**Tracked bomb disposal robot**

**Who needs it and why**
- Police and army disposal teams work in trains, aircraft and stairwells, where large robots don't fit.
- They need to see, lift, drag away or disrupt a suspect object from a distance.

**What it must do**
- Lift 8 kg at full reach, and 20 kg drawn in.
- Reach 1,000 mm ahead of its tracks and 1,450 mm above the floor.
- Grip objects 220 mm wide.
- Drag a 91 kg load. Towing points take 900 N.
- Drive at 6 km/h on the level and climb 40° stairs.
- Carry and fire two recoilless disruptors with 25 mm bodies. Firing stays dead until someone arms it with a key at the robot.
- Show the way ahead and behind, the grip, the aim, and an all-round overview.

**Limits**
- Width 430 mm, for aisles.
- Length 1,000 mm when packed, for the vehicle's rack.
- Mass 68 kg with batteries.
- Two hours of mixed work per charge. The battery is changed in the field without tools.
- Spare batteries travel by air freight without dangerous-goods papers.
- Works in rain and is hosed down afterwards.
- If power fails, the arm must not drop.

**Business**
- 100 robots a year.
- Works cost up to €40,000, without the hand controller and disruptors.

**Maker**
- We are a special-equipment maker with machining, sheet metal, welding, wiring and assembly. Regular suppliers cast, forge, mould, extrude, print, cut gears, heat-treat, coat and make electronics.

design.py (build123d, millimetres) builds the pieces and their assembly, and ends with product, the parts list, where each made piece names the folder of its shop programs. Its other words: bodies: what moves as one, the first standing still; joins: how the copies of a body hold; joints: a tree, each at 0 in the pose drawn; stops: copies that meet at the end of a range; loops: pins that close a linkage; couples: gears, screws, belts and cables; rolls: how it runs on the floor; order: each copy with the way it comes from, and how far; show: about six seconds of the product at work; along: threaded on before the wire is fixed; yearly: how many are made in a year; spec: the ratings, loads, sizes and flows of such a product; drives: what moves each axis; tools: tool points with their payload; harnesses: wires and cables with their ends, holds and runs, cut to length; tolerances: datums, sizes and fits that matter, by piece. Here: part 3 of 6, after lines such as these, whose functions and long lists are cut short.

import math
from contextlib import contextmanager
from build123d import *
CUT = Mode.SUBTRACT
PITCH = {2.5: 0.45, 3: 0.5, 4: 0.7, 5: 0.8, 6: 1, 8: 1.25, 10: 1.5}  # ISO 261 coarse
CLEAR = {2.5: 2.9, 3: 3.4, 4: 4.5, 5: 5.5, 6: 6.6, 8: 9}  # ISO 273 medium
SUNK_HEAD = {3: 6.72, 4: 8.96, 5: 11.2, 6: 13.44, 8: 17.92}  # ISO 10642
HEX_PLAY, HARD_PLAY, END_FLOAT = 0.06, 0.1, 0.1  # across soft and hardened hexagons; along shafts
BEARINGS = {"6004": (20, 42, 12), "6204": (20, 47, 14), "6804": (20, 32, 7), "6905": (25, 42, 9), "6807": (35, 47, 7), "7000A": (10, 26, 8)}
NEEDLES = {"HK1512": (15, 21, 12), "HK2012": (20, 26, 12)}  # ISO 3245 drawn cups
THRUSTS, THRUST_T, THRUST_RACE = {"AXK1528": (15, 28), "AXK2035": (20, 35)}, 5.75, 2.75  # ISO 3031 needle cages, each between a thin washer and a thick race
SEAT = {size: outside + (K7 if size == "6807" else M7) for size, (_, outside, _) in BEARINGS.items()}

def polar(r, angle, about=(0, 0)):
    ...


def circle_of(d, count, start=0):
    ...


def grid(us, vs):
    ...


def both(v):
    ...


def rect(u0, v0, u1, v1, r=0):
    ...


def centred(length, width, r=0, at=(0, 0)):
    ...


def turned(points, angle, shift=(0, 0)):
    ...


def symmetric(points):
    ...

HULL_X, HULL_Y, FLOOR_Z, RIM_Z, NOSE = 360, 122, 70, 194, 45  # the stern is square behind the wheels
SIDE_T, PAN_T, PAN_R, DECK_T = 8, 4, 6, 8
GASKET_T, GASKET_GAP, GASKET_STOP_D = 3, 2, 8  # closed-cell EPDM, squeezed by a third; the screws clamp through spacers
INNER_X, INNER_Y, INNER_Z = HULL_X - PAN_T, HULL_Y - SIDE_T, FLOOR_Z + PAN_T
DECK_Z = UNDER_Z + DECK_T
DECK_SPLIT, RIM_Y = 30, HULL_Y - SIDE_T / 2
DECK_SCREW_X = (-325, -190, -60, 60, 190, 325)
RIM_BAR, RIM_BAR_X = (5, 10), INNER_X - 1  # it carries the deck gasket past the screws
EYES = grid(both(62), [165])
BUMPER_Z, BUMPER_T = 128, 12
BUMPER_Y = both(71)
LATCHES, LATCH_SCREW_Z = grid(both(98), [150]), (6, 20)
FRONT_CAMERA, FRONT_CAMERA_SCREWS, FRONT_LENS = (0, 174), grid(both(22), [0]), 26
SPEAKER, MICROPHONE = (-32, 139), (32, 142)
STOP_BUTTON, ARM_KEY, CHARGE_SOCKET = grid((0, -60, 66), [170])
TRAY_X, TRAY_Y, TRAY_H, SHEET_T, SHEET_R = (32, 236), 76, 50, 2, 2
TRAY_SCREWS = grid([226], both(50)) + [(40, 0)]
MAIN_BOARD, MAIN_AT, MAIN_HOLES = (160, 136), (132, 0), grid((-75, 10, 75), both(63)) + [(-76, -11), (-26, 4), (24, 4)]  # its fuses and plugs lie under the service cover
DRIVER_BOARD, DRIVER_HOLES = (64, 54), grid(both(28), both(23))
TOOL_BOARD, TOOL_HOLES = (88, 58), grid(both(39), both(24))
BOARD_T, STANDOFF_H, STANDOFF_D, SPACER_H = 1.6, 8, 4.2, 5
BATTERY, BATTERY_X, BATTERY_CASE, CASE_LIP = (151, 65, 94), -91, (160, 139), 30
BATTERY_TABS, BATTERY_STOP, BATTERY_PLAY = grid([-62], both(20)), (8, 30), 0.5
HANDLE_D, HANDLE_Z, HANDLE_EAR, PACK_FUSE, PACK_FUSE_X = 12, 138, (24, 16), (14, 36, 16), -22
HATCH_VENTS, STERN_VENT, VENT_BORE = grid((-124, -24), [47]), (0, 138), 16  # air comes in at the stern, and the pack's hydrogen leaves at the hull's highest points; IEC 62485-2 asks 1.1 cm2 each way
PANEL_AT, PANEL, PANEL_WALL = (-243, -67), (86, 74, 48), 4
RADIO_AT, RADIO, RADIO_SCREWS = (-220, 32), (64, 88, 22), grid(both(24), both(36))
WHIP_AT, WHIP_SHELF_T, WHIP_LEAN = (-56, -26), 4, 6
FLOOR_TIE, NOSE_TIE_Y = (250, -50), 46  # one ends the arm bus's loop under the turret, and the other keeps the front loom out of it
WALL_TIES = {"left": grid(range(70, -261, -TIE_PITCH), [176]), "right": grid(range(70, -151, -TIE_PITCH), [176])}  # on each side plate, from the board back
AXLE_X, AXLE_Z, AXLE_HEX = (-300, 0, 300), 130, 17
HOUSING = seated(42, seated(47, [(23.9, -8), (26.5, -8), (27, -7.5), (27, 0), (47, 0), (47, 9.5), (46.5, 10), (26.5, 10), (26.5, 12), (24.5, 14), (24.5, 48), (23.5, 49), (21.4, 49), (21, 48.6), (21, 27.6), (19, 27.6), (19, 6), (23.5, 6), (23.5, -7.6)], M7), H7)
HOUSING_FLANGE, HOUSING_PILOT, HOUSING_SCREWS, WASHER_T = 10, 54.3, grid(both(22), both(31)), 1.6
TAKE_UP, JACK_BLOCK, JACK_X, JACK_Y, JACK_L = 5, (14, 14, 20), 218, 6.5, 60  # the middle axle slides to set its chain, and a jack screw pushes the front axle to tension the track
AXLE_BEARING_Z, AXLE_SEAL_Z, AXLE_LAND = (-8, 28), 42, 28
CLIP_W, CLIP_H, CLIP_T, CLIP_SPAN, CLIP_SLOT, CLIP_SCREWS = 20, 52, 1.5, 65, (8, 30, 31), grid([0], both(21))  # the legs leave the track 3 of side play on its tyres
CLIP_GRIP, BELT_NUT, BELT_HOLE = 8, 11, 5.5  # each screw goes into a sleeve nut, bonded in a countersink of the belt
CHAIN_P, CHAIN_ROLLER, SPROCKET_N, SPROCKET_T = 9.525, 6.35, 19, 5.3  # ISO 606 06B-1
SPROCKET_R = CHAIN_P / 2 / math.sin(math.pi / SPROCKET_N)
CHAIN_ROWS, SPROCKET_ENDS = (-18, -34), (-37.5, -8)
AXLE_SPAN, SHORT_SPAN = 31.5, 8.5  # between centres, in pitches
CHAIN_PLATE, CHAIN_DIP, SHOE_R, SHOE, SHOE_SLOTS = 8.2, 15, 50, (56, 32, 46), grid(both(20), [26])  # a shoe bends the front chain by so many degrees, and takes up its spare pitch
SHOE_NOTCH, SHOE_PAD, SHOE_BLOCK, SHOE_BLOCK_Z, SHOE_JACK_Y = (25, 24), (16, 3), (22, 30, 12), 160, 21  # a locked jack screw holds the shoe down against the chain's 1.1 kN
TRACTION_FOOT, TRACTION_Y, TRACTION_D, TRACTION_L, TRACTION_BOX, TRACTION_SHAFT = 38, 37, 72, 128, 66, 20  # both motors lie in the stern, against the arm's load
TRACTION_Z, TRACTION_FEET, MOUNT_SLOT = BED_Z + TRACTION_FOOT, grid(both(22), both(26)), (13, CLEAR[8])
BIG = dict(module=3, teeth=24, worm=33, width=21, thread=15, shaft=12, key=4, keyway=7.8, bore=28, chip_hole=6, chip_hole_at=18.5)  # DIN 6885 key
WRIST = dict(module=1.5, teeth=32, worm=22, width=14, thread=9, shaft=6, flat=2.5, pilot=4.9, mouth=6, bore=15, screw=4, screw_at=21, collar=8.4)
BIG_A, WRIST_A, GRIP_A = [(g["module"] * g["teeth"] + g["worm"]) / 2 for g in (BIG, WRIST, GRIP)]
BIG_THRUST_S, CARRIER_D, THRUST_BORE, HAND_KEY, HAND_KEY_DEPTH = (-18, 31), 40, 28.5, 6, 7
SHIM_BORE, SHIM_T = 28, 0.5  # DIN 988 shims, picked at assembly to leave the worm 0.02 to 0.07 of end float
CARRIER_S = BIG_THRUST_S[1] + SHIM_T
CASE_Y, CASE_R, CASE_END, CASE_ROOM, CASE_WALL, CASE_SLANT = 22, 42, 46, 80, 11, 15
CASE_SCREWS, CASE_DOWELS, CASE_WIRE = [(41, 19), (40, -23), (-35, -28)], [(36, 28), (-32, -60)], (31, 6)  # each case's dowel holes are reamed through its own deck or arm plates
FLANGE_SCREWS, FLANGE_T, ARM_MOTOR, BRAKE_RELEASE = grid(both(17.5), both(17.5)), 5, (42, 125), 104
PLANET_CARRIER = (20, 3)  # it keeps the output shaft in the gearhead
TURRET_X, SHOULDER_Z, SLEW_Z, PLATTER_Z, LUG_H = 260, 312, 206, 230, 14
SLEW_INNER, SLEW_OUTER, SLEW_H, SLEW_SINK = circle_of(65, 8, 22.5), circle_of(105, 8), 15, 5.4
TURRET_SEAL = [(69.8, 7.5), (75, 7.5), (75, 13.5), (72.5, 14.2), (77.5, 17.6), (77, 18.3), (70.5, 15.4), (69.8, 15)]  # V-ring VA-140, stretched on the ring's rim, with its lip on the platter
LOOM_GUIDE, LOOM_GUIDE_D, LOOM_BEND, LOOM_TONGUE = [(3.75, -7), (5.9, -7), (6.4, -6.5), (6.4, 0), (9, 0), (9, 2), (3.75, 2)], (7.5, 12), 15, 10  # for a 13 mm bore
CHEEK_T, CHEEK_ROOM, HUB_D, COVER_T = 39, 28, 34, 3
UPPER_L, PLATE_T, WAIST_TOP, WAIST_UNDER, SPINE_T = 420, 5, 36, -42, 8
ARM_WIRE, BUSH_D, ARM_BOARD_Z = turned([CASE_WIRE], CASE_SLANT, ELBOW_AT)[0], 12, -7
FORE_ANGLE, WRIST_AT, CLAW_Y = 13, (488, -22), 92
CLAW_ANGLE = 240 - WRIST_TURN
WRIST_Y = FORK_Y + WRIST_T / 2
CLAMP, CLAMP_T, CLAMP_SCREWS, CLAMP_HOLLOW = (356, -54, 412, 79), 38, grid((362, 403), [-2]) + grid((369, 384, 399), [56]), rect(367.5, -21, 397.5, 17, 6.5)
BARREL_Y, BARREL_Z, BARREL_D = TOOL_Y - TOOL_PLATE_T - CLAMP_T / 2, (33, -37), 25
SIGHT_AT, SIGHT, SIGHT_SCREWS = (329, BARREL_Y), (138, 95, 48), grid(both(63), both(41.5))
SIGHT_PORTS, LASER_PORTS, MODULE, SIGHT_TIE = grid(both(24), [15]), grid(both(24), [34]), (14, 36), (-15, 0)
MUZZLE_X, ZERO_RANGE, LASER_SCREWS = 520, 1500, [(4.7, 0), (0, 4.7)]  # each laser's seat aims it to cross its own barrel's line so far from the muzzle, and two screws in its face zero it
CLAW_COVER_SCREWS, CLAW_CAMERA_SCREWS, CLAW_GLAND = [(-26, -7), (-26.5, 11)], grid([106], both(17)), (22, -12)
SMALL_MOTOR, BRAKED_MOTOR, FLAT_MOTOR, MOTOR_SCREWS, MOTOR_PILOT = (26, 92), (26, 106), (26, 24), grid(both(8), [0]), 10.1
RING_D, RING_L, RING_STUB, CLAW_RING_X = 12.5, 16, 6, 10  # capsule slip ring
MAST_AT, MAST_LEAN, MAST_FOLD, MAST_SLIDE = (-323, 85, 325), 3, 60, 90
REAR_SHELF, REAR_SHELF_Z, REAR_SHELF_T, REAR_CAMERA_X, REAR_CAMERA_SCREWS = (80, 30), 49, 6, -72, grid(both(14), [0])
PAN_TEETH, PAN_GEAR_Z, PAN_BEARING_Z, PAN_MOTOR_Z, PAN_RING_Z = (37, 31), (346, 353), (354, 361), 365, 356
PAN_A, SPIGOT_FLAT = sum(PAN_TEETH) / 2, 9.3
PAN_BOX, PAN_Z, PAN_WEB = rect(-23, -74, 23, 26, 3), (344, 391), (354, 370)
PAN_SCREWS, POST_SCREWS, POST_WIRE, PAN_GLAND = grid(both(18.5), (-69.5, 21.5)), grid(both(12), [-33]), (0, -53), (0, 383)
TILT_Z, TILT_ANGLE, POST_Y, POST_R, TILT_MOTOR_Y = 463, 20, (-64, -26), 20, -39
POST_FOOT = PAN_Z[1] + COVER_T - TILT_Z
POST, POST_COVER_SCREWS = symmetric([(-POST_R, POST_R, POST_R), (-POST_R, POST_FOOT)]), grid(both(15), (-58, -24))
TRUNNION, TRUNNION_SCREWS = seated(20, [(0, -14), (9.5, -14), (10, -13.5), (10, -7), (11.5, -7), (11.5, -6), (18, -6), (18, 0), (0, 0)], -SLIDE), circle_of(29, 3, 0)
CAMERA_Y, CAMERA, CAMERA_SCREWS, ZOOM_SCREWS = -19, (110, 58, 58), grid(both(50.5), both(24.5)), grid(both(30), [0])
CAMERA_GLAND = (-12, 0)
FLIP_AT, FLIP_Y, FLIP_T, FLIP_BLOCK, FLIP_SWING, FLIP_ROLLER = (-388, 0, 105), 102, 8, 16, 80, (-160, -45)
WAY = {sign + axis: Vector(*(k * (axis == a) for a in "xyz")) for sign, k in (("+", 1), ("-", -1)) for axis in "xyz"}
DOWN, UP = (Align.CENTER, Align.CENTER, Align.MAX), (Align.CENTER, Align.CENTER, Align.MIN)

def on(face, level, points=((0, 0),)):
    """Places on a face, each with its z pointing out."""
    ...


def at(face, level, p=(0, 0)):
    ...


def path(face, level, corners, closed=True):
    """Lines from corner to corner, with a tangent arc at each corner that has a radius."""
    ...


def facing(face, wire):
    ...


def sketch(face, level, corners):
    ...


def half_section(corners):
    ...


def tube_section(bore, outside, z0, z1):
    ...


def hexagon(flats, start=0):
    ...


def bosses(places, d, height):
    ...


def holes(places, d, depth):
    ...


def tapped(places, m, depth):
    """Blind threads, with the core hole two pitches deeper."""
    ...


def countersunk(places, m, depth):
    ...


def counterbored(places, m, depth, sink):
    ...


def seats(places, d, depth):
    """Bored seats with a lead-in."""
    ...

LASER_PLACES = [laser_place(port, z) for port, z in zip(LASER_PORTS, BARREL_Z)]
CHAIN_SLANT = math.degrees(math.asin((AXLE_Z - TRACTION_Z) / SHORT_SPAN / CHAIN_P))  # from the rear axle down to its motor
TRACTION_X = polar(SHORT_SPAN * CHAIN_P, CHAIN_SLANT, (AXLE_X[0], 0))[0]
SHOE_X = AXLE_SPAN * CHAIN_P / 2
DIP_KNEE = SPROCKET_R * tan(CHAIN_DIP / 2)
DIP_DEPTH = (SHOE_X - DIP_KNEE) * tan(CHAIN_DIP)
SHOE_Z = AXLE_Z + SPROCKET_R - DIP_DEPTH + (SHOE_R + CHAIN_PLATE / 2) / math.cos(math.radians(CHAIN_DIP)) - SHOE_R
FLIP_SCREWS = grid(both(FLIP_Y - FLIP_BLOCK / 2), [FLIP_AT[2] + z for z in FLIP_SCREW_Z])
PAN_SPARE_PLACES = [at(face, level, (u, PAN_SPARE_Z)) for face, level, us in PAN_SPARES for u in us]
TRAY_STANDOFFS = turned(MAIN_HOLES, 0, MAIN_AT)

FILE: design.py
def make_pan_housing():
    (z0, z1), (web0, web1), motor = PAN_Z, PAN_WEB, (0, -PAN_A)
    with BuildPart() as housing:
        extrude(sketch("+z", z0, PAN_BOX), z1 - z0)
        extrude(sketch("+z", z0, rect(-20.5, -54, 20.5, 21, 19)), web0 - z0, mode=CUT)  # gear room
        extrude(sketch("+z", web1, rect(-20, -60, 20, 22, 14)), z1 - web1, mode=CUT)
        seats(on("-z", web0), SEAT["6804"], 14)
        holes(on("+z", web1), 28, web1 - web0)
        holes(on("+z", web1, [motor]), 27, web1 - PAN_MOTOR_Z)
        holes(on("-z", web0, [motor]), MOTOR_PILOT, web1 - web0)
        counterbored(on("-z", web0, turned(MOTOR_SCREWS, 0, motor)), 2.5, web1 - web0, 3)
        tapped(on("-z", z0, PAN_SCREWS) + on("+z", z1, PAN_SCREWS), 3, 7)
        holes(on("+y", PAN_BOX[2][1], [PAN_GLAND]), 10, 5)
        tapped(PAN_SPARE_PLACES, 3, 5)  # for accessories; screws keep them clean
        holes(on("+y", PAN_BOX[2][1], [(0, sum(PAN_GEAR_Z) / 2)]), 4, 6)  # plugged way to the pinion's set screw
    return housing.part


def make_pan_floor():
    with BuildPart() as floor:
        extrude(sketch("+z", 0, PAN_BOX), -SHEET_T)
        holes(on("+z", 0), 31, SHEET_T)
        holes(on("+z", 0, PAN_SCREWS), CLEAR[3], SHEET_T)
    return floor.part


def make_pan_lid():
    with BuildPart() as lid:
        extrude(sketch("+z", 0, PAN_BOX), COVER_T)
        holes(on("-z", 0, PAN_SCREWS), CLEAR[3], COVER_T)
        countersunk(on("-z", 0, POST_SCREWS), 4, COVER_T)
        holes(on("-z", 0, [POST_WIRE]), 13, COVER_T)
    return lid.part


def make_slip_ring_bridge():
    with BuildPart() as bridge:
        extrude(sketch("+y", 0, symmetric([(-19.5, 7), (-19.5, 0), (-16.5, 0), (-16.5, 4)])), 5, both=True)
        holes(on("+z", 7), RING_STUB + 0.1, 3)
    return bridge.part


def make_tilt_post():
    y0, y1 = POST_Y
    with BuildPart() as post:
        extrude(sketch("+y", y0, POST), y1 - y0)
        extrude(sketch("+y", y0, symmetric([(-16, 16, 16), (-16, -12, 6), (-10, -20, 4), (-10, POST_FOOT + 5, 6)])), TILT_MOTOR_Y - y0, mode=CUT)
        seats(on("+y", y1), SEAT["6804"], 7)
        holes(on("+y", y1), 27, 10)
        holes(on("-y", TILT_MOTOR_Y), MOTOR_PILOT, 3)
        holes(on("-y", TILT_MOTOR_Y, MOTOR_SCREWS), CLEAR[2.5], 3)
        tapped(on("-y", y0, POST_COVER_SCREWS), 3, 7)
        tapped(on("-z", POST_FOOT, POST_SCREWS), 4, 9)
        holes(on("-z", POST_FOOT, [POST_WIRE]), 13, 8)
    return post.part


def make_post_cover():
    with BuildPart() as cover:
        extrude(sketch("-y", 0, POST), SHEET_T)
        holes(on("+y", 0, POST_COVER_SCREWS), CLEAR[3], SHEET_T)
    return cover.part


def make_tilt_trunnion():
    with BuildPart() as trunnion:
        revolve(half_section(TRUNNION), Axis.Z)
        holes(on("+z", 0), 6.02, 14)
        holes(on("+z", 0, TRUNNION_SCREWS), 3, 6)
        holes(on("+x", 0, [(0, -3)]), 3, 20)
    return trunnion.part


def make_camera_housing():
    length, height, width = CAMERA
    with BuildPart() as housing:
        extrude(sketch("+y", 0, centred(length, height, 2)), width)
        extrude(sketch("+y", 3, centred(length - 6, height - 6, 12)), width, mode=CUT)
        holes(on("+x", length / 2, [(27, 0)]), 27, 4)
        holes(on("+y", 3, TRUNNION_SCREWS + ZOOM_SCREWS), CLEAR[3], 3)
        tapped(on("+y", width, CAMERA_SCREWS), 3, 7)
    return housing.part


def make_camera_cover():
    with BuildPart() as cover:
        extrude(sketch("+y", 0, centred(*CAMERA[:2], 2)), COVER_T)
        countersunk(on("+y", COVER_T, CAMERA_SCREWS), 3, COVER_T)
        holes(on("+y", COVER_T, [CAMERA_GLAND]), 10, COVER_T)
    return cover.part


def make_camera_window():
    with BuildPart() as window:
        extrude(sketch("+z", 0, centred(CAMERA[2] - 2, CAMERA[1] - 4, 2)), 2)
    return window.part


# ---------------------------------------------------------------- Circuit boards
def board(size, screw_holes):
    with BuildPart() as laminate:
        extrude(sketch("+z", 0, centred(*size, 2)), BOARD_T)
        holes(on("+z", BOARD_T, screw_holes), 3.2, BOARD_T)
    return laminate.part


def make_main_board():
    return board(MAIN_BOARD, MAIN_HOLES)


def make_driver_board():
    return board(DRIVER_BOARD, DRIVER_HOLES)


def make_tool_board():
    return board(TOOL_BOARD, TOOL_HOLES)


# ---------------------------------------------------------------- Standard parts
CAP_HEAD = {2.5: (4.5, 2), 3: (5.5, 2.5), 4: (7, 3), 5: (8.5, 4), 6: (10, 5), 8: (13, 6)}  # head, key
BUTTON_HEAD = {3: (5.7, 2), 4: (7.6, 2.5), 5: (9.5, 3), 6: (10.5, 4), 8: (14, 5)}
HEX_HEAD = {6: (10, 4)}  # across flats, height
SHOULDER_SCREWS = {"Link pin": (5, 4.6, 4, 4.5, 8, 2), "Mast pivot": (10, 8.4, 8, 9, 16, 4), "Flip pivot": (10, 8.4, 8, 12, 16, 5), "Roller pin": (10, 40, 8, 20, 16, 5)}  # shoulder, length, thread, length, head, height
KNOBS = {"Fold knob": (6, 20, 32, 20), "Flip knob": (8, 16, 32, 20), "Mast knob": (5, 16, 18, 12), "Hatch knob": (5, 30, 20, 14), "Camera knob": (3, 12, 10, 9)}  # thread, length, grip, height
GLAND_SEALS = {"Narrow gland": 3, "Middle gland": 3.6, "Wide gland": 5.4}


def shank(m, length, cone=0.11):
    return [(0, -length), ((0.5 - cone) * m, -length), (m / 2, cone * m - length)]


def screw(section, key, depth):
    with BuildPart() as part:
        revolve(half_section(section), Axis.Z)
        extrude(sketch("+z", section[-1][1], hexagon(key)), -depth, mode=CUT)
    return part.part


def make_cap_screw(m, length):
    head, key = CAP_HEAD[m]
    return screw(shank(m, length) + [(m / 2, 0), (head / 2, 0), (head / 2, 0.9 * m), (0.45 * head, m), (0, m)], key, 0.55 * m)


def make_button_screw(m, length):
    head, key = BUTTON_HEAD[m]
    return screw(shank(m, length) + [(m / 2, 0), (head / 2, 0), (head / 2, 0.1 * m), (0.4 * head, 0.38 * m), (0.6 * key, 0.55 * m), (0, 0.55 * m)], key, 0.35 * m)


def make_sunk_screw(m, length):
    return screw(shank(m, length) + [(m / 2, (m - SUNK_HEAD[m]) / 2), (SUNK_HEAD[m] / 2, 0), (0, 0)], BUTTON_HEAD[m][1], 0.44 * m)


def make_set_screw(m, length):
    return screw(shank(m, length) + [(m / 2, 0), (0, 0)], m / 2, 0.4 * min(m, length))


def make_hex_screw(m, length):
    flats, height = HEX_HEAD[m]
    with BuildPart() as part:
        revolve(half_section(shank(m, length) + [(m / 2, 0), (0, 0)]), Axis.Z)
        extrude(sketch("+z", 0, hexagon(flats)), height)
    return part.part


def make_shoulder_screw(name):
    d, length, m, thread, head, height = SHOULDER_SCREWS[name]
    return screw(shank(m, thread) + [(m / 2, 0), (d / 2, 0), (d / 2, length), (head / 2, length), (head / 2, length + height, 0.5), (0, length + height)], d / 2, 0.7 * height)


def make_knob(name):
    m, length, grip, height = KNOBS[name]
    with BuildPart() as knob:
        revolve(half_section(shank(m, length, 0.3 if name == "Fold knob" else 0.11) + [(m / 2, 0), (1.15 * m, 0), (1.15 * m, height / 2), (grip / 2, height / 2, 1), (grip / 2, height, 2), (0, height)]), Axis.Z)
        holes(on("+z", height, circle_of(1.15 * grip, 7)), 0.3 * grip, height)
    return knob.part


def ring(bore, outside, height):
    with BuildPart() as part:
        revolve(half_section(tube_section(bore, outside, 0, height)), Axis.Z)
    return part.part


def round_part(section):
    with BuildPart() as part:
        revolve(half_section(section), Axis.Z)
    return part.part


def make_axle_washer():
    return ring(8.4, 24, 2)


def make_washer():
    return ring(6.4, 12, WASHER_T)


def make_sealing_washer():
    return ring(8.4, 22, 1)


def make_dowel(d, length):
    return round_part([(0, 0), (d / 2 - 0.3, 0), (d / 2, 1), (d / 2, length - 1), (d / 2 - 0.3, length), (0, length)])


def make_needle_bearing(size):
    bore, outside, width = NEEDLES[size]
    return ring(bore + 0.03, outside, width)


def make_thrust_race(size):
    return ring(THRUSTS[size][0] + 0.04, THRUSTS[size][1], THRUST_RACE)


def make_thrust_cage(size):
    return round_part(tube_section(THRUSTS[size][0] + 0.04, THRUSTS[size][1], THRUST_RACE, THRUST_T))


def make_worm_shim():
    return ring(SHIM_BORE, CARRIER_D - 0.1, SHIM_T)


def make_finger_washer():
    return ring(4.3, 12, 1)


def make_board_spacer():
    return ring(3.2, 6, SPACER_H)


def make_gasket_spacer():
    return ring(4.3, GASKET_STOP_D, GASKET_GAP)


def make_blanking_plug():
    return round_part([(0, 0), (10.3, 0), (10.8, 1), (10.8, 4), (9, 4), (9, 1.5), (0, 1.5)])


def make_cable_bung():
    """For a 13 mm hole, which squeezes its wall by 12%."""
    return round_part([(2, 0), (7.1, 0), (7.1, -7), (6.3, -8), (2, -8)])


PILLAR_M = 3  # thread, major diameter
PILLAR_L = 8  # length
PILLAR_AF = 5.5  # width across flats
PILLAR_DEPTH = 4.0  # thread depth from each end; half of L where it runs right through


def make_pillar_standoff():
    up = (Align.CENTER, Align.CENTER, Align.MIN)
    with BuildPart() as standoff:
        Cylinder(0.59 * PILLAR_AF, PILLAR_L, align=up)
        chamfer(standoff.edges().filter_by(GeomType.CIRCLE), 0.08 * PILLAR_AF)  # turned ends, which cut the hexagon's corners
        with BuildSketch():
            RegularPolygon(PILLAR_AF / 2, 6, major_radius=False, rotation=30)
        extrude(amount=PILLAR_L, mode=Mode.INTERSECT)
        with Locations((0, 0, 0), (0, 0, PILLAR_L - PILLAR_DEPTH)):
            Cylinder(PILLAR_M / 2, PILLAR_DEPTH, align=up, mode=Mode.SUBTRACT)  # threads, at their major diameter
    return standoff.part


def make_standoff():
    return ring(3, STANDOFF_D, STANDOFF_H)


def make_axle_seal():
    r = AXLE_LAND / 2
    return round_part([(r, 7), (r, 2), (r + 2, 2), (r + 2, 5), (19, 5), (19, 0), (21, 0), (21, 7)])


def circlip(groove, outside, thickness):
    with BuildPart() as clip:
        revolve(half_section(tube_section(groove, outside, 0, thickness)), Axis.Z)
        extrude(sketch("+z", 0, rect(0, -1.5, 15, 1.5)), 2, mode=CUT)
    return clip.part


def make_circlip():
    return circlip(19, 23.6, 1.2)


def make_claw_circlip():
    return circlip(16.2, 20.8, 1)


def make_nut():
    with BuildPart() as nut:
        extrude(sketch("+z", 0, hexagon(13)), 6.8)
        Hole(4)
    return nut.part


def make_lock_nut():
    with BuildPart() as nut:
        extrude(sketch("+z", 0, hexagon(10)), 5.2)
        Hole(3)
    return nut.part


def make_thrust_pad():
    return round_part(rect(0, 0, SHOE_PAD[0] / 2, SHOE_PAD[1]))


def make_belt_nut():
    """Its sleeve reaches the clip, so that the screw clamps metal."""
    return round_part([(2, -CLIP_T), (BELT_HOLE / 2, -CLIP_T), (BELT_HOLE / 2, (BELT_NUT - BELT_HOLE) / 2 - CLIP_GRIP), (BELT_NUT / 2, -CLIP_GRIP), (2, -CLIP_GRIP)])


def make_eye_bolt():
    with BuildPart() as eye:
        revolve(half_section(shank(8, 13) + [(4, 0), (10, 0), (10, 3), (6, 6), (0, 6)]), Axis.Z)
        with Locations((0, 0, 18)):
            Torus(14, 4, rotation=(0, 90, 0))
    return eye.part


def race(size):
    bore, outside, _ = BEARINGS[size]
    return bore + 0.32 * (outside - bore)


def make_inner_ring(size):
    return ring(BEARINGS[size][0], race(size), BEARINGS[size][2])


def make_outer_ring(size):
    return ring(race(size) + 0.1, *BEARINGS[size][1:])


SLEW_TRACK = [(42.5, SLEW_H), (42.5, 11.5), (46.5, 7.5), (42.5, 3.5), (42.5, 0)]


def make_slewing_outer_ring():
    with BuildPart() as outer:
        revolve(half_section([(60, 0), (60, SLEW_H)] + turned(SLEW_TRACK, 0, (0.05, 0))), Axis.Z)
        counterbored(on("+z", SLEW_H, SLEW_OUTER), 5, SLEW_H, SLEW_SINK)
    return outer.part


def make_slewing_inner_ring():
    with BuildPart() as inner:
        revolve(half_section([(27.5, 0), (27.5, SLEW_H)] + SLEW_TRACK), Axis.Z)
        holes(on("+z", SLEW_H, SLEW_INNER), 5, SLEW_H)
    return inner.part


def sprocket_teeth(level):
    """One row, with a gap toward +x."""
    step = 360 / SPROCKET_N
    tooth = [polar(SPROCKET_R - 0.2, 5.9), polar(SPROCKET_R + 2.2, 8), polar(SPROCKET_R + 2.2, step - 8), polar(SPROCKET_R - 0.2, step - 5.9)]
    extrude(sketch("+z", level, [p for k in range(SPROCKET_N) for p in turned(tooth, k * step)]), SPROCKET_T / 2, both=True)
    holes(on("+z", level + SPROCKET_T / 2, circle_of(2 * SPROCKET_R, SPROCKET_N)), CHAIN_ROLLER + 0.1, SPROCKET_T)


def make_axle_sprocket():
    z0, z1 = SPROCKET_ENDS
    with BuildPart() as sprocket:
        revolve(half_section([(0, z0), (17, z0), (17, z1 - 4), (13, z1), (0, z1)]), Axis.Z)
        for row in CHAIN_ROWS:
            sprocket_teeth(row)
        extrude(sketch("+z", z0, hexagon(AXLE_HEX + HEX_PLAY)), z1 - z0, mode=CUT)
    return sprocket.part


MOTOR_ROW = HULL_Y + CHAIN_ROWS[1] - TRACTION_Y - TRACTION_D / 2  # from the side of the traction motor


def make_motor_sprocket():
    with BuildPart() as sprocket:
        bosses(on("+z", 0.5), 40, MOTOR_ROW - 0.5)
        sprocket_teeth(MOTOR_ROW)
        holes(on("-z", 0), TRACTION_SHAFT + 0.02, 2 * MOTOR_ROW)
        extrude(sketch("+z", 0, rect(0, -3.02, 12.8, 3.02)), 2 * MOTOR_ROW, mode=CUT)  # DIN 6885 keyway
        holes(on("+x", 0, [(0, 5)]), 5, 21)
    return sprocket.part


def chain(span, phase=0, dipped=False):
    """Round the origin and x = span pitches; the first roller lies phase pitches past the top. A dipped chain has one pitch more in its second run."""
    length, links, r = span * CHAIN_P, round(2 * span + SPROCKET_N), SPROCKET_R
    dip = [(length - DIP_KNEE, -r, r), (length / 2, DIP_DEPTH - r, SHOE_R + CHAIN_PLATE / 2), (DIP_KNEE, -r, r)] * dipped
    rollers = []
    for k in range(links):
        side, s = divmod(k + phase, links / 2)
        centre = min(s, span) * CHAIN_P
        if not (dipped and side and s < span):
            rollers.append(polar(r, 90 + 180 * side - max(s - span, 0) * 360 / SPROCKET_N, (length - centre if side else centre, 0)))
    if dipped:
        slack = path("+z", 0, [(length, -r), *dip, (0, -r)], closed=False)
        rollers += [tuple(slack.position_at((k + phase) / (span + 1)))[:2] for k in range(math.ceil(span))]
    with BuildPart() as loop:
        for level in (3, -5.4):
            middle = path("+z", level, [(-r, -r, r), (-r, r, r), (length + r, r, r), (length + r, -r, r), *dip])
            extrude(facing("+z", middle.offset_2d(CHAIN_PLATE / 2)) - facing("+z", middle.offset_2d(-CHAIN_PLATE / 2)), 2.4)
        bosses(on("+z", -3, rollers), CHAIN_ROLLER, 6)
    return loop.part


def make_axle_chain():
    return chain(AXLE_SPAN)


def make_front_chain():
    return chain(AXLE_SPAN, 0.5, dipped=True)


def make_short_motor_chain():
    return chain(SHORT_SPAN, CHAIN_SLANT * SPROCKET_N / 360 % 1)


# ---------------------------------------------------------------- Bought units
def motor_section(d, length, gearbox, pilot, pilot_h, shaft):
    r, bore = d / 2, shaft / 2 + 0.05
    return [(0, -length), (r - 2, -length), (r - 2, 12 - length), (r - 0.3, 12 - length), (r - 0.3, -gearbox), (r, -gearbox), (r, -0.5), (r - 0.5, 0), (pilot / 2, 0), (pilot / 2, pilot_h), (bore, pilot_h), (bore, -8), (0, -8)]


def make_traction_motor():
    """Its right-angle gearbox stands on the motor bed, and takes its shaft from either side."""
    r, foot = TRACTION_D / 2, -TRACTION_FOOT
    with BuildPart() as motor:
        extrude(sketch("+y", 0, symmetric([(-TRACTION_BOX / 2, r, 8), (-TRACTION_BOX / 2, foot)])), r, both=True)
        bosses(on("-x", 0), TRACTION_D - 0.4, TRACTION_L)
        holes(on("+y", r) + on("-y", -r), TRACTION_SHAFT + 0.1, 20)
        holes(on("-z", foot, TRACTION_FEET), 8, 14)
    return motor.part


def make_traction_motor_shaft():
    with BuildPart() as shaft:
        bosses(on("+z", -20), TRACTION_SHAFT, MOTOR_ROW + 24)
        extrude(sketch("+x", 0, centred(6, 18, 3, (0, MOTOR_ROW - 5.5))), 12.5)  # its key
    return shaft.part


def make_arm_motor():
    with BuildPart() as motor:
        revolve(half_section(motor_section(*ARM_MOTOR, 52, 31.96, 3, BIG["shaft"])), Axis.Z)
        extrude(sketch("+z", 0, centred(2 * CASE_Y - 0.4, 2 * CASE_Y - 0.4, 2)), -FLANGE_T)
        holes(on("+z", 3), 27, 1)
        holes(on("+z", 0), BIG["shaft"] + 0.1, 8)
        holes(on("-z", -8), PLANET_CARRIER[0] + 0.2, PLANET_CARRIER[1] + END_FLOAT)
        holes(on("+z", 0, FLANGE_SCREWS), CLEAR[4], FLANGE_T)
        extrude([sketch(face, y, turned(hexagon(3), 0, (0, -BRAKE_RELEASE))) for face, y in zip(("-x", "+x"), both(ARM_MOTOR[0] / 2))], -3, mode=CUT)  # the brake's release screw
    return motor.part


def motor_shaft(motor, length):
    d = motor["shaft"]
    with BuildPart() as shaft:
        bosses(on("+z", -8), d, length + 8)
        extrude(sketch("+z", 2.5, rect(-d, -d, -motor["flat"], d)), length, mode=CUT)
    return shaft.part


def make_arm_motor_shaft():
    with BuildPart() as shaft:
        bosses(on("+z", -8), BIG["shaft"], 33)
        bosses(on("+z", -8), *PLANET_CARRIER)
        extrude(sketch("+x", 0, centred(BIG["key"], 20, BIG["key"] / 2, (0, 14))), BIG["keyway"] - 0.3)  # its key
    return shaft.part


def small_motor(size, gearbox):
    with BuildPart() as motor:
        revolve(half_section(motor_section(*size, gearbox, 10, 2, 6)), Axis.Z)
        holes(on("+z", 0, MOTOR_SCREWS), 2.5, 6)
    return motor.part


def make_hand_motor():
    return small_motor(SMALL_MOTOR, 38)


def make_roll_motor():
    return small_motor(BRAKED_MOTOR, 38)


def make_head_motor():
    return small_motor(FLAT_MOTOR, 9)


def make_hand_motor_shaft():
    return motor_shaft(WRIST, 20)


def make_head_motor_shaft():
    return motor_shaft(WRIST, 19.5)


def make_slip_ring_body():
    return round_part([(0, 0), (RING_D / 2, 0), (RING_D / 2, RING_L), (3.05, RING_L), (3.05, 3), (0, 3)])


def make_slip_ring_rotor():
    return round_part(rect(0, 3, RING_STUB / 2, RING_L + 11))


def make_battery():
    with BuildPart() as battery:
        extrude(sketch("+z", 0, centred(*BATTERY[:2], 2)), BATTERY[2])
        extrude([sketch("+z", BATTERY[2], centred(6.3, 0.8, 0, tab)) for tab in BATTERY_TABS], 6)
    return battery.part


def make_radio():
    with BuildPart() as radio:
        extrude(sketch("+z", 0, centred(*RADIO[:2], 3)), -RADIO[2])
        bosses(on("-x", -RADIO[0] / 2, grid((-36, -8), [-12])), 6.3, 6)
        holes(on("+z", 0, RADIO_SCREWS), 4, 8)
    return radio.part


def make_front_camera():
    with BuildPart() as camera:
        extrude(sketch("+z", 0, centred(56, 32, 4)), -28)
        revolve(half_section([(0, 0), (FRONT_LENS / 2, 0), (FRONT_LENS / 2, 8), (11, 8), (11, 6), (5, 6), (5, 7), (0, 7)]), Axis.Z)
        holes(on("+z", 0, FRONT_CAMERA_SCREWS), 4, 8)
    return camera.part


def make_rear_camera():
    with BuildPart() as camera:
        extrude(sketch("+y", 0, [(24, 0), (24, 38, 3), (-30, 40), (-30, 37), (-24, 35), (-24, 0)]), 21, both=True)
        holes(on("-x", -24, [(0, 18)]), 28, 2)
        bosses(on("-x", -22, [(0, 18)]), 12, 2)
        holes(on("-z", 0, REAR_CAMERA_SCREWS), 4, 8)
    return camera.part


def make_claw_camera():
    with BuildPart() as camera:
        extrude(sketch("+z", 0, [(101, 0), (150, 0), (150, 28, 2), (116, 28, 3), (112, 3), (101, 3)]), 21, both=True)
        holes(on("+x", 150, [(15, 0)]), 14, 2)
        holes(on("+x", 150, grid([15], both(14))), 7, 1)
        holes(on("+y", 3, CLAW_CAMERA_SCREWS), CLEAR[3], 3)
    return camera.part


def make_zoom_block():
    with BuildPart() as block:
        extrude(sketch("+y", 3, centred(80, 42, 2)), 44)
        holes(on("-y", 3), 38, 2.5)
        bosses(on("+x", 40, [(27, 0)]), 26, 10)
        holes(on("-y", 3, ZOOM_SCREWS), 3, 7)
    return block.part


def sight_module(window):
    d, length = MODULE
    return round_part([(0, -length), (d / 2, -length), (d / 2, 0), (window / 2, 0), (window / 2, -3), (0, -3)])


def make_aiming_laser():
    with BuildPart() as laser:
        add(sight_module(5))
        extrude([sketch("+z", 0, turned(hexagon(1.5), 0, p)) for p in LASER_SCREWS], -2, mode=CUT)  # windage and elevation
    return laser.part


def make_aiming_camera():
    return sight_module(10)


def make_aiming_lamp():
    return sight_module(12)


def make_disruptor():
    return round_part([(0, 250), (10, 250), (BARREL_D / 2, 253), (BARREL_D / 2, 416), (10, 419), (7, 419), (7, MUZZLE_X), (5, MUZZLE_X), (5, MUZZLE_X - 8), (0, MUZZLE_X - 8)])


def make_barrel_nut():
    return ring(14, 23, 9)


def make_turret_seal():
    return round_part(TURRET_SEAL)


def make_pack_fuse():
    with BuildPart() as holder:
        extrude(sketch("+z", 0, centred(*PACK_FUSE[:2], 2)), PACK_FUSE[2])
    return holder.part


def make_charge_socket():
    return round_part([(0, -14), (11, -14), (11, 0), (14, 0), (14, 3), (12, 3), (12, 14, 2), (0, 14)])


def make_vent_plug():
    r = VENT_BORE / 2
    with BuildPart() as plug:
        revolve(half_section([(r, -9), (11, -9), (11, 0), (15, 0), (15, 8, 1.5), (0, 8), (0, 6), (r, 6)]), Axis.Z)
        with Locations((0, 0, 2)), PolarLocations(11, 10):
            Box(10, 4, 4, align=UP, mode=CUT)
    return plug.part


def make_loudspeaker():
    return round_part([(0, 2), (15, 1), (15, 0), (18, 0), (18, 2.5), (9, 4), (9, 5.5), (0, 5.5)])


def make_microphone():
    return round_part(rect(0, 0, 4.85, 4.5))


def make_stop_button():
    return round_part([(0, -42), (11, -42), (11, 0), (14.5, 0), (14.5, 8), (9, 8), (9, 14), (15, 14), (15, 26, 6), (0, 26)])


def make_key_switch():
    with BuildPart() as switch:
        revolve(half_section([(0, -36), (11, -36), (11, 0), (15, 0), (15, 14, 2), (0, 14)]), Axis.Z)
        extrude(sketch("+y", 0, rect(-11, 12, 11, 38, 6)), 2.5, both=True)
    return switch.part


def make_tether_socket():
    return round_part([(0, -12), (11, -12), (11, 0), (14, 0), (14, 3), (9, 3), (9, 14), (0, 14)])


def make_tether_plug():
    with BuildPart() as plug:
        revolve(half_section([(9, 4), (12.5, 4), (12.5, 18), (10, 20), (10, 42, 5), (0, 42), (0, 14), (9, 14)]), Axis.Z)
        bosses(on("+y", 0, [(0, 31)]), 15, 32)
    return plug.part


def make_panel_nut():
    with BuildPart() as nut:
        extrude(sketch("+z", 0, circle_of(28, 12)), 4)
        Hole(11)
    return nut.part


def make_binding_post():
    return round_part([(0, -9), (1.5, -9), (1.5, -6), (4, -6), (4, 0), (6, 0), (6, 4), (3, 4), (3, 6), (6, 6), (5.5, 17, 1), (2, 17), (2, 9), (0, 9)])


def make_cable_gland(cable):
    """With its seal closed round the cable."""
    with BuildPart() as gland:
        revolve(half_section([(0, -6), (5, -6), (5, 4), (6.4, 4), (6.4, 14, 3), (0, 14)]), Axis.Z)
        extrude(sketch("+z", 0, hexagon(13)), 3)
        Hole(cable / 2)
    return gland.part


def make_cable_bush():
    r = BUSH_D / 2
    return round_part([(r - 1, 1, 0.8), (r + 0.9, 1), (r + 0.9, 0), (r, 0), (r, -PLATE_T), (r - 1, -PLATE_T, 0.8)])


def make_gland_nut():
    with BuildPart() as nut:
        extrude(sketch("+z", 0, hexagon(13)), 3)
        Hole(5)
    return nut.part


def make_whip_antenna():
    with BuildPart() as base:
        revolve(half_section([(0, -10), (5, -10), (5, 0), (13, 0), (13, 12, 3), (0, 12)]), Axis.Z)
        with Locations(Rot(0, -WHIP_LEAN, 0)):
            add(round_part([(0, 6), (11, 6), (11, 66), (14, 66), (14, 76), (6, 78), (6, 90), (4.5, 92), (4, 228, 3), (0, 228)]))
    return base.part


def make_stub_antenna():
    return round_part([(0, -26), (4, -26), (4, -12), (5, -12), (5, 0), (16, 0), (16, 26), (14, 28), (14, 60, 3), (0, 60)])


def make_antenna_nut():
    with BuildPart() as nut:
        extrude(sketch("+z", 0, hexagon(16)), 5)
        Hole(5)
    return nut.part


def make_deck_latch():
    top = DECK_Z - LATCHES[0][1]
    with BuildPart() as latch:
        extrude(sketch("+y", 0, [(0, 0), (2, 0), (2, 26), (11, 28, 2), (10, 44, 2), (3, 50), (3, top + 2.5, 2), (-10, top + 2.5), (-10, top), (0, top)]), 9, both=True)
        holes(on("+x", 2, grid([0], LATCH_SCREW_Z)), CLEAR[4], 2)
    return latch.part


def make_tie_mount():
    with BuildPart() as mount:
        extrude(sketch("+z", 0, centred(10, 7, 1)), 3)
        extrude(sketch("+y", 0, rect(-2, 0.8, 2, 2)), 4, both=True, mode=CUT)
    return mount.part


# ---------------------------------------------------------------- Where each copy stands, in the order of assembly
# All screws but the knobs go in with thread locker, and flanges and covers without a gasket with sealant; neither is listed as a join
HULL = Pos(0, 0, 0)
ABOUT = Rot(0, 0, 180)
DECK = Pos(0, 0, DECK_Z)
SHOULDER = Pos(TURRET_X, 0, SHOULDER_Z)
UPPER = SHOULDER * Pos(-UPPER_L / 2, 0, 0)
FORE = UPPER * Pos(-UPPER_L / 2, 0, 0) * Rot(0, -FORE_ANGLE, 0)
WRIST_FRAME = FORE * Pos(WRIST_AT[0], WRIST_Y, WRIST_AT[1])
CLAW = FORE * Pos(WRIST_AT[0], CLAW_Y, WRIST_AT[1]) * Rot(0, -CLAW_ANGLE, 0)
SIGHT_FRAME = FORE * Pos(*SIGHT_AT, CLAMP[3] + COVER_T)
MODULE_PLACES = [SIGHT_FRAME * place for place in on("+x", SIGHT[0] / 2, SIGHT_PORTS) + LASER_PLACES]
PANEL_FRAME = Pos(*PANEL_AT, DECK_Z)
MAST_BASE = Pos(*MAST_AT)
MAST = MAST_BASE * Rot(0, MAST_LEAN, 0)
TILT = MAST * Pos(0, 0, TILT_Z)
HEAD = TILT * Pos(0, CAMERA_Y, 0) * Rot(0, -TILT_ANGLE, 0)
FLIP = Pos(*FLIP_AT)
ARM_RAISED = {"shoulder": 90, "elbow": 90}

PLACES, BODIES, JOINS, JOINTS, COUPLES, LOOPS, DRIVES, STOPS, WHEELS, BENCH = {}, {"hull": []}, [], [], [], [], [], [], [], [[]]
TIES, GLANDS = {}, {}


def spot(frame, *p):
    return [round(v, 3) for v in (frame * Pos(*p)).position]


def heading(frame, way):
    return [round(v, 6) for v in (frame * Pos(WAY.get(way) or Vector(way).normalized())).position - frame.position]


def stand(name, body, place, join=None):
    PLACES.setdefault(name, []).append(place)
    copy = f"{name}-{len(PLACES[name])}"
    BODIES.setdefault(body, []).append(copy)
    if join:
        JOINS.append([copy, *join])
    return copy


def step(names, frame, way, travel, **more):
    BENCH[-1].append({"put": names, **({"from": heading(frame, way), "travel": travel} if way and BENCH[-1] else {}), **more})


def put(name, body, place, way="+z", travel=40, join=None, **more):
    """One copy, which comes from that way of its own axes."""
    copy = stand(name, body, place, join)
    step([copy], place, way, travel, **more)
    return copy


def put_along(name, body, place, frame, *moves, join=None):
    """One copy, which leaves its place by these straight moves."""
    copy = stand(name, body, place, join)
    step([copy], frame, None, 0, path=[spot(Rot(*frame.orientation), *move) for move in moves])
    return copy


def put_all(name, body, frame, places, travel=20, join=None):
    """Copies that come along their own z; those that come from one way share a step."""
    ways = {}
    for place in places:
        ways.setdefault(tuple(heading(frame * place, "+z")), []).append(stand(name, body, frame * place, join))
    for way, names in ways.items():
        step(names, HULL, way, travel)
    return [name for names in ways.values() for name in names]


def screws(kind, m, length, body, frame, places):
    return put_all(f"{kind} screw M{m}x{length}", body, frame, places, length + 1)


def set_screw(m, length, body, frame, radius, z, travel=30):
    """From -x, onto a flat at that radius."""
    put(f"Set screw M{m}x{length}", body, frame * at("-x", -radius - length, (0, z)), travel=travel)


def unit(place, way, travel, *parts):
    """The parts of one bought unit: (name, body, turn about z, join)."""
    names = [stand(name, body, place * Rot(0, 0, turn), join) for name, body, turn, join in parts]
    step(names, place, way, travel)
    return names


def bearing(size, place, way, travel, outer_body, inner_body):
    return unit(place, way, travel, (f"Bearing {size} outer ring", outer_body, 0, None), (f"Bearing {size} inner ring", inner_body, 0, None))


def seat(rings, housing, shaft, outer="press", inner="press"):
    JOINS.extend([[rings[0], housing, outer], [rings[1], shaft, inner]])


def dowels(d, length, depth, body, frame, places, host):
    """Pressed so deep into the host."""
    put_all(f"Dowel {d}x{length}", body, frame, [place * Pos(0, 0, -depth) for place in places], length + 1, (host, "press"))


def thrust_bearing(size, place, way, travel, race_body, cage_body):
    unit(place, way, travel, (f"Thrust race {size}", race_body, 0, None), (f"Thrust cage {size}", cage_body, 0, None))


def motor(kind, place, way, travel, body, shaft_body, turn=0):
    return unit(place, way, travel, (f"{kind} motor", body, 0, None), (f"{kind} motor shaft", shaft_body, turn, None))

@contextmanager
def group(name, frame, way, travel, **more):
    """What is built on the bench, and then goes in as one."""
    BENCH.append([])
    yield
    steps = BENCH.pop()
    BENCH[-1].append({"group": name, "steps": steps})
    step(["@" + name], frame, way if len(BENCH[-1]) > 1 else None, travel, **more)


def hinge(name, base, body, frame, axis, **more):
    JOINTS.append({"name": name, "type": "hinge", "on": base, "moves": body, "at": spot(frame), "axis": heading(frame, axis), **more})


def lock_knob(name, joint, base, place, turns):
    """A knob whose stud enters a hole; so many turns free it."""
    JOINTS.append({"name": joint, "type": "screw", "on": base, "moves": joint, "at": spot(place), "axis": heading(place, "+z"), "pitch": PITCH[KNOBS[name][0]], "range": [0, 360 * turns]})
    return put(name, joint, place, travel=25), {joint: 360 * turns}


def couple(follows, drive, follower, driver, **more):
    COUPLES.append({"follows": follows, "drive": drive, "between": [follower, driver], **more})


def drive(joint, by, rated, peak, speed, brake=False):
    DRIVES.append({"joint": joint, "by": by, "rated": rated, "peak": peak, "speed": speed, "brake": brake})


def gland(name, body, place, thin_wall=None, seal="Narrow"):
    """A thin wall takes a lock nut."""
    GLANDS[name] = {"by": put(seal + " gland", body, place, travel=10), "at": spot(place, 0, 0, 4), "along": heading(place, "+z")}
    if thin_wall:
        put("Gland nut", body, place * at("-z", -thin_wall))


def bung(name, body, place, host):
    GLANDS[name] = {"by": put("Cable bung", body, place, travel=30, join=(host, "press")), "at": spot(place, 0, 0, -4), "along": heading(place, "+z")}


def tie(name, body, place, host, height=5.5, travel=30, after=None):
    """The bundle runs along the mount's x, at that height; after: the step at which it is tied, if a cover hides it later."""
    mount = put("Tie mount", body, place, travel=travel, join=(host, "glue"))
    TIES[name] = {"tie": mount, "at": spot(place, 0, 0, height), "along": heading(place, "+x"), **({"after": mount if after == host else after} if after else {})}


def loom_guide(name, body, place, shaft):
    guide = put("Loom guide", body, place, travel=15, join=(shaft, "glue"))
    TIES[name] = {"tie": guide, "at": spot(place, LOOM_BEND + LOOM_TONGUE / 2, 0, LOOM_GUIDE[-1][1] + LOOM_BEND - 0.5), "along": heading(place, "+x")}


def worm_places(case, gears, turn):
    """Wheel and worm in a case, with the wheel turned by so many degrees about y."""
    distance = (gears["module"] * gears["teeth"] + gears["worm"]) / 2
    return case * at("+y", 0) * Rot(0, 0, 90 + turn), case * at("+x", 0, (0, -distance)) * Rot(0, 0, 90 + turn * gears["teeth"])


def gearbox(joint, case, turn, case_body, shaft_body, ratio, faces=("-y", "+y")):
    """The worm gearbox of turret, shoulder and elbow: the wheel goes in first, and the worm is screwed past it"""
    wheel_at, worm_at = worm_places(case, BIG, turn)
    worm_body, flange = joint + " worm", case * at("-x", CASE_END, (0, -BIG_A))
    housing = put("Worm case", case_body, case)
    for face in faces:
        dowels(5, 12, 7.5, case_body, case, on(face, WAY[face].Y * CASE_Y, CASE_DOWELS), housing)
    nose = worm_at * at("-z", BIG_THRUST_S[0] - THRUST_T - 0.25)
    put("Needle bearing HK1512", case_body, nose, travel=20, join=(housing, "press"))
    thrust_bearing("AXK1528", worm_at * at("-z", BIG_THRUST_S[0]), "-z", 75, worm_body, case_body)
    with group(joint + " shaft", case, "+y", 70):
        shaft = put("Joint shaft", shaft_body, wheel_at)
        wheel = put("Large worm wheel", shaft_body, wheel_at, travel=55, join=(shaft, "glue"))  # retaining compound on the hexagon
        rings = [bearing("6905", wheel_at * at(face, z), "+z", 35, case_body, shaft_body) for face, z in (("-z", -CASE_WALL), ("+z", CASE_WALL))]
    cap = put("Case cap", case_body, wheel_at, join=(housing, "glue"))  # sealed with flange compound
    seat(rings[0], housing, shaft, "glue")
    seat(rings[1], cap, shaft, "glue")
    worm_copy = put("Large worm", worm_body, worm_at, travel=84, lead=math.pi * BIG["module"], at=spot(worm_at))
    thrust_bearing("AXK2035", worm_at * at("-z", BIG_THRUST_S[1]), "-z", 25, case_body, worm_body)
    put("Worm shim", case_body, worm_at * Pos(0, 0, BIG_THRUST_S[1]), travel=20)
    with group(joint + " carrier", worm_at, "+z", 20):
        carrier = put("Worm carrier", case_body, worm_at)
        put("Needle bearing HK2012", case_body, worm_at * Pos(0, 0, CARRIER_S), travel=15, join=(carrier, "press"))
    by = motor("Arm", flange, "-z", 30, case_body, worm_body, -90 - turn * BIG["teeth"])
    screws("Cap", 4, 16, case_body, flange, on("-z", -FLANGE_T, FLANGE_SCREWS))
    put("Blanking plug", case_body, nose * Pos(0, 0, NEEDLES["HK1512"][2]), travel=10, join=(housing, "press"))  # it comes out for the hand key
    hinge(worm_body, case_body, worm_body, worm_at, "+z")
    couple(worm_body, joint, worm_copy, wheel, ratio=ratio)
    drive(joint, by, 235, 270, 8.5, brake=True)  # 20 N m x 24 x 0.49 at 4.7 A; the peak at the bridge's limit of 5.4 A


SIDES = [("left", HULL, 1), ("right", ABOUT, -1)]


def axles(side, frame, k):
    return [(f"{side} {name} wheel", frame * at("+y", HULL_Y, (k * x, AXLE_Z))) for name, x in zip(("rear", "middle", "front"), AXLE_X)]


def axle_turn(body):
    return Rot(0, 0, -90 if "middle" in body else 90)


def build_hull():
    pan = put("Belly pan", "hull", HULL)
    bed = put("Motor bed", "hull", HULL)
    walls = [put("Side plate", "hull", Pos(0, y, 0), way, join=(pan, "weld")) for y, way in ((0, "+y"), (-HULL_Y - INNER_Y, "-y"))]  # TIG fillets inside; along the motor bed the seam is closed from below
    JOINS.extend([bed, wall, "weld"] for wall in walls)
    for k in (0, 1, 3):
        put("Battery stop", "hull", Pos(BATTERY_X, 0, INNER_Z) * Rot(0, 0, 90 * k) * Pos((BATTERY_CASE[k % 2] + BATTERY_STOP[0]) / 2 + BATTERY_PLAY, 0, 0), join=(pan, "weld"))
    for wall, (_, frame, k) in zip(walls, SIDES):
        bar = put("Rim bar", "hull", Pos(0, k * (INNER_Y - RIM_BAR[0] / 2), RIM_Z - RIM_BAR[1] / 2), join=(wall, "weld"))
        gusset = put("Bow gusset", "hull", Pos(INNER_X, k * (INNER_Y - RIM_BAR[0]), RIM_Z - PAN_T / 2) * Rot(90 - 90 * k, 0, 0), "-x", join=(pan, "weld"))  # welded through from above, and dressed flush for the gasket
        JOINS.append([gusset, bar, "weld"])
        put("Jack block", "hull", Pos(JACK_X, k * HULL_Y, AXLE_Z) * Rot(90 - 90 * k, 0, 0), "+y", join=(wall, "weld"))
        put("Shoe block", "hull", Pos(SHOE_X, k * INNER_Y, SHOE_BLOCK_Z) * frame, "-y", join=(wall, "weld"))
    for wall, (side, _, k) in zip(walls, SIDES):
        for n, place in enumerate(on("-y" if k > 0 else "+y", k * INNER_Y, WALL_TIES[side]), 1):
            tie(f"{side} {n}", "hull", place, wall, 7.5)
    tie("nose", "hull", Pos(HULL_X - NOSE / 4, NOSE_TIE_Y, FLOOR_Z + 3 * NOSE / 4) * Rot(0, -45, 90) * Pos(0, 0, PAN_T), pan)
    tie("floor", "hull", at("+z", INNER_Z, FLOOR_TIE), pan, 6.5, after="@front deck")
    for y in both(FLIP_Y - FLIP_BLOCK / 2):
        put("Flip bracket", "hull", FLIP * Pos(0, y, 0), "-x")
    screws("Cap", 6, 16, "hull", HULL, on("+x", -INNER_X, FLIP_SCREWS))
    for name, place in (("Loudspeaker", SPEAKER), ("Microphone", MICROPHONE)):
        put_along(name, "hull", at("-x", INNER_X, place), HULL, (-10, 0, 0), (0, 0, 80), join=(pan, "glue"))
    put("Vent plug", "hull", at("-x", -HULL_X, STERN_VENT))
    put("Panel nut", "hull", at("+x", -INNER_X, STERN_VENT))
    put("Front camera", "hull", at("+x", INNER_X, FRONT_CAMERA), "-z", 12)
    screws("Button", 4, 10, "hull", HULL, on("+x", HULL_X, turned(FRONT_CAMERA_SCREWS, 0, FRONT_CAMERA)))
    put("Bumper", "hull", Pos(HULL_X, 0, BUMPER_Z), "+x")
    put_all("Cap screw M6x16", "hull", HULL, on("-x", INNER_X, grid(BUMPER_Y, [BUMPER_Z])), 45)
    put_all("Eye bolt", "hull", HULL, on("+x", HULL_X, EYES))
    put_all("Nut", "hull", HULL, on("-x", INNER_X, EYES), 30)

    for side, frame, k in SIDES:
        sprockets = []
        for body, place in axles(side, frame, k):
            turning = place * axle_turn(body)
            with group(body + " unit", place, "+z", 50):
                housing = put("Axle housing", "hull", place)
                rings = [bearing("6204", place * Pos(0, 0, AXLE_BEARING_Z[0]), "-z", 25, "hull", body)]
                put("Axle spacer", body, turning, travel=50)
                rings.append(bearing("6004", place * Pos(0, 0, AXLE_BEARING_Z[1]), "+z", 25, "hull", body))
                put("Axle seal", "hull", place * Pos(0, 0, AXLE_SEAL_Z), join=(housing, "press"))
                axle = put("Axle", body, turning, travel=90)
            seat(rings[0], housing, axle)
            JOINS.append([rings[1][1], axle, "press"])
            put_all("Washer", "hull", place, on("+z", HOUSING_FLANGE, HOUSING_SCREWS), 50)
            screws("Cap", 6, 20, "hull", place, on("+z", HOUSING_FLANGE + WASHER_T, HOUSING_SCREWS))
            sprockets.append(put("Axle sprocket", body, turning, "-z", 35))
            put("Axle washer", body, turning * at("-z", SPROCKET_ENDS[0]), travel=10)
            screws("Button", 8, 16, body, turning, on("-z", SPROCKET_ENDS[0] - 2))
            hinge(body, "hull", body, Pos(place.position), "+y")
        jack = [(k * (HULL_Y + JACK_Y), AXLE_Z)]
        with group(side + " track jack", HULL, "-x", 45):  # its head stands in the gap between the wheels
            screws("Hex", 6, JACK_L, "hull", HULL, on("-x", AXLE_X[2] - max(r for r, _ in HOUSING) - JACK_L, jack))
            put("Lock nut", "hull", on("-x", JACK_X - JACK_BLOCK[0] / 2, jack)[0], "-z", JACK_L)
        rear, middle, front = (body for body, _ in axles(side, frame, k))
        track, mount = side + " track", Pos(TRACTION_X, k * TRACTION_Y, TRACTION_Z)
        face = mount * frame * at("+y", TRACTION_D / 2) * Rot(0, 0, -90)
        with group(side + " traction motor", HULL, "+z", 130):
            by = [stand("Traction motor", "hull", mount), stand("Traction motor shaft", track, face)]
            step(by, HULL, None, 0)
            pinion = put("Motor sprocket", track, face, travel=25)
            set_screw(5, 8, track, face, TRACTION_SHAFT / 2, 5)
        put_all("Sealing washer", "hull", mount, on("-z", FLOOR_Z - TRACTION_Z, TRACTION_FEET))
        screws("Button", 8, 25, "hull", mount, on("-z", FLOOR_Z - TRACTION_Z - 1, TRACTION_FEET))
        hinge(track, "hull", track, Pos(face.position), "+y")
        drive(track, by, 36, 60, 960, brake=True)  # both tracks pull 650 N, which 12 A each keep up to 2.6 km/h, and 1080 N at the peak; 7 km/h on the level
        lay = lambda name, axle, row, turn=0: put(name, "hull", at("+y", k * (HULL_Y + CHAIN_ROWS[row]), (AXLE_X[axle], AXLE_Z)) * Rot(0, 0, turn), None, in_place="wound")  # closed by its joining link
        couple(rear, track, sprockets[0], pinion, belt=lay("Short motor chain", 0, 1, CHAIN_SLANT))
        couple(middle, rear, sprockets[1], sprockets[0], belt=lay("Axle chain", 1, 0, 180))
        couple(front, middle, sprockets[2], sprockets[1], belt=lay("Front chain", 1, 1))
        wall = Pos(SHOE_X, k * INNER_Y, 0) * frame
        shoe, pad = wall * Pos(0, -SHOE[1] / 2, SHOE_Z), wall * Pos(0, -SHOE_JACK_Y, SHOE_Z + SHOE_NOTCH[1])
        with group(side + " chain shoe", shoe, "-y", 40):
            put("Chain shoe", "hull", shoe)
            put("Thrust pad", "hull", pad * Pos(0, 0, -SHOE_PAD[1]))
        put_all("Washer", "hull", shoe, on("-y", -SHOE[1] / 2, SHOE_SLOTS))
        screws("Button", 6, 40, "hull", shoe, on("-y", -SHOE[1] / 2 - WASHER_T, SHOE_SLOTS))
        screws("Set", 6, 40, "hull", pad, on("+z", 40))
        put("Lock nut", "hull", wall * Pos(0, -SHOE_JACK_Y, SHOE_BLOCK_Z + SHOE_BLOCK[2]))

    tray = Pos(0, 0, INNER_Z)
    with group("electronics", HULL, "+z", 130):
        sheet = put("Electronics tray", "hull", tray)
        step([stand("Standoff", "hull", tray * place, (sheet, "press")) for place in on("+z", 0, TRAY_STANDOFFS)], HULL, "-z", 10)  # self-clinching
        tie("tray", "hull", tray * at("-y", TRAY_Y - SHEET_T, (215, TRAY_H - 8)), sheet)
        put("Main board", "hull", tray * Pos(*MAIN_AT, STANDOFF_H), travel=50)
        screws("Button", 3, 6, "hull", tray, on("+z", STANDOFF_H + BOARD_T, TRAY_STANDOFFS))
    screws("Button", 4, 6, "hull", tray, on("+z", SHEET_T, TRAY_SCREWS))
    for name, place in (("Stop button", STOP_BUTTON), ("Arming key", ARM_KEY), ("Charge socket", CHARGE_SOCKET)):
        put(name, "hull", at("-x", -HULL_X, place), travel=50)
        put("Panel nut", "hull", at("+x", -INNER_X, place))
    put("Deck gasket", "hull", Pos(0, 0, RIM_Z + GASKET_GAP / 2))
    put_all("Gasket spacer", "hull", HULL, on("+z", RIM_Z, grid(DECK_SCREW_X, both(RIM_Y))))
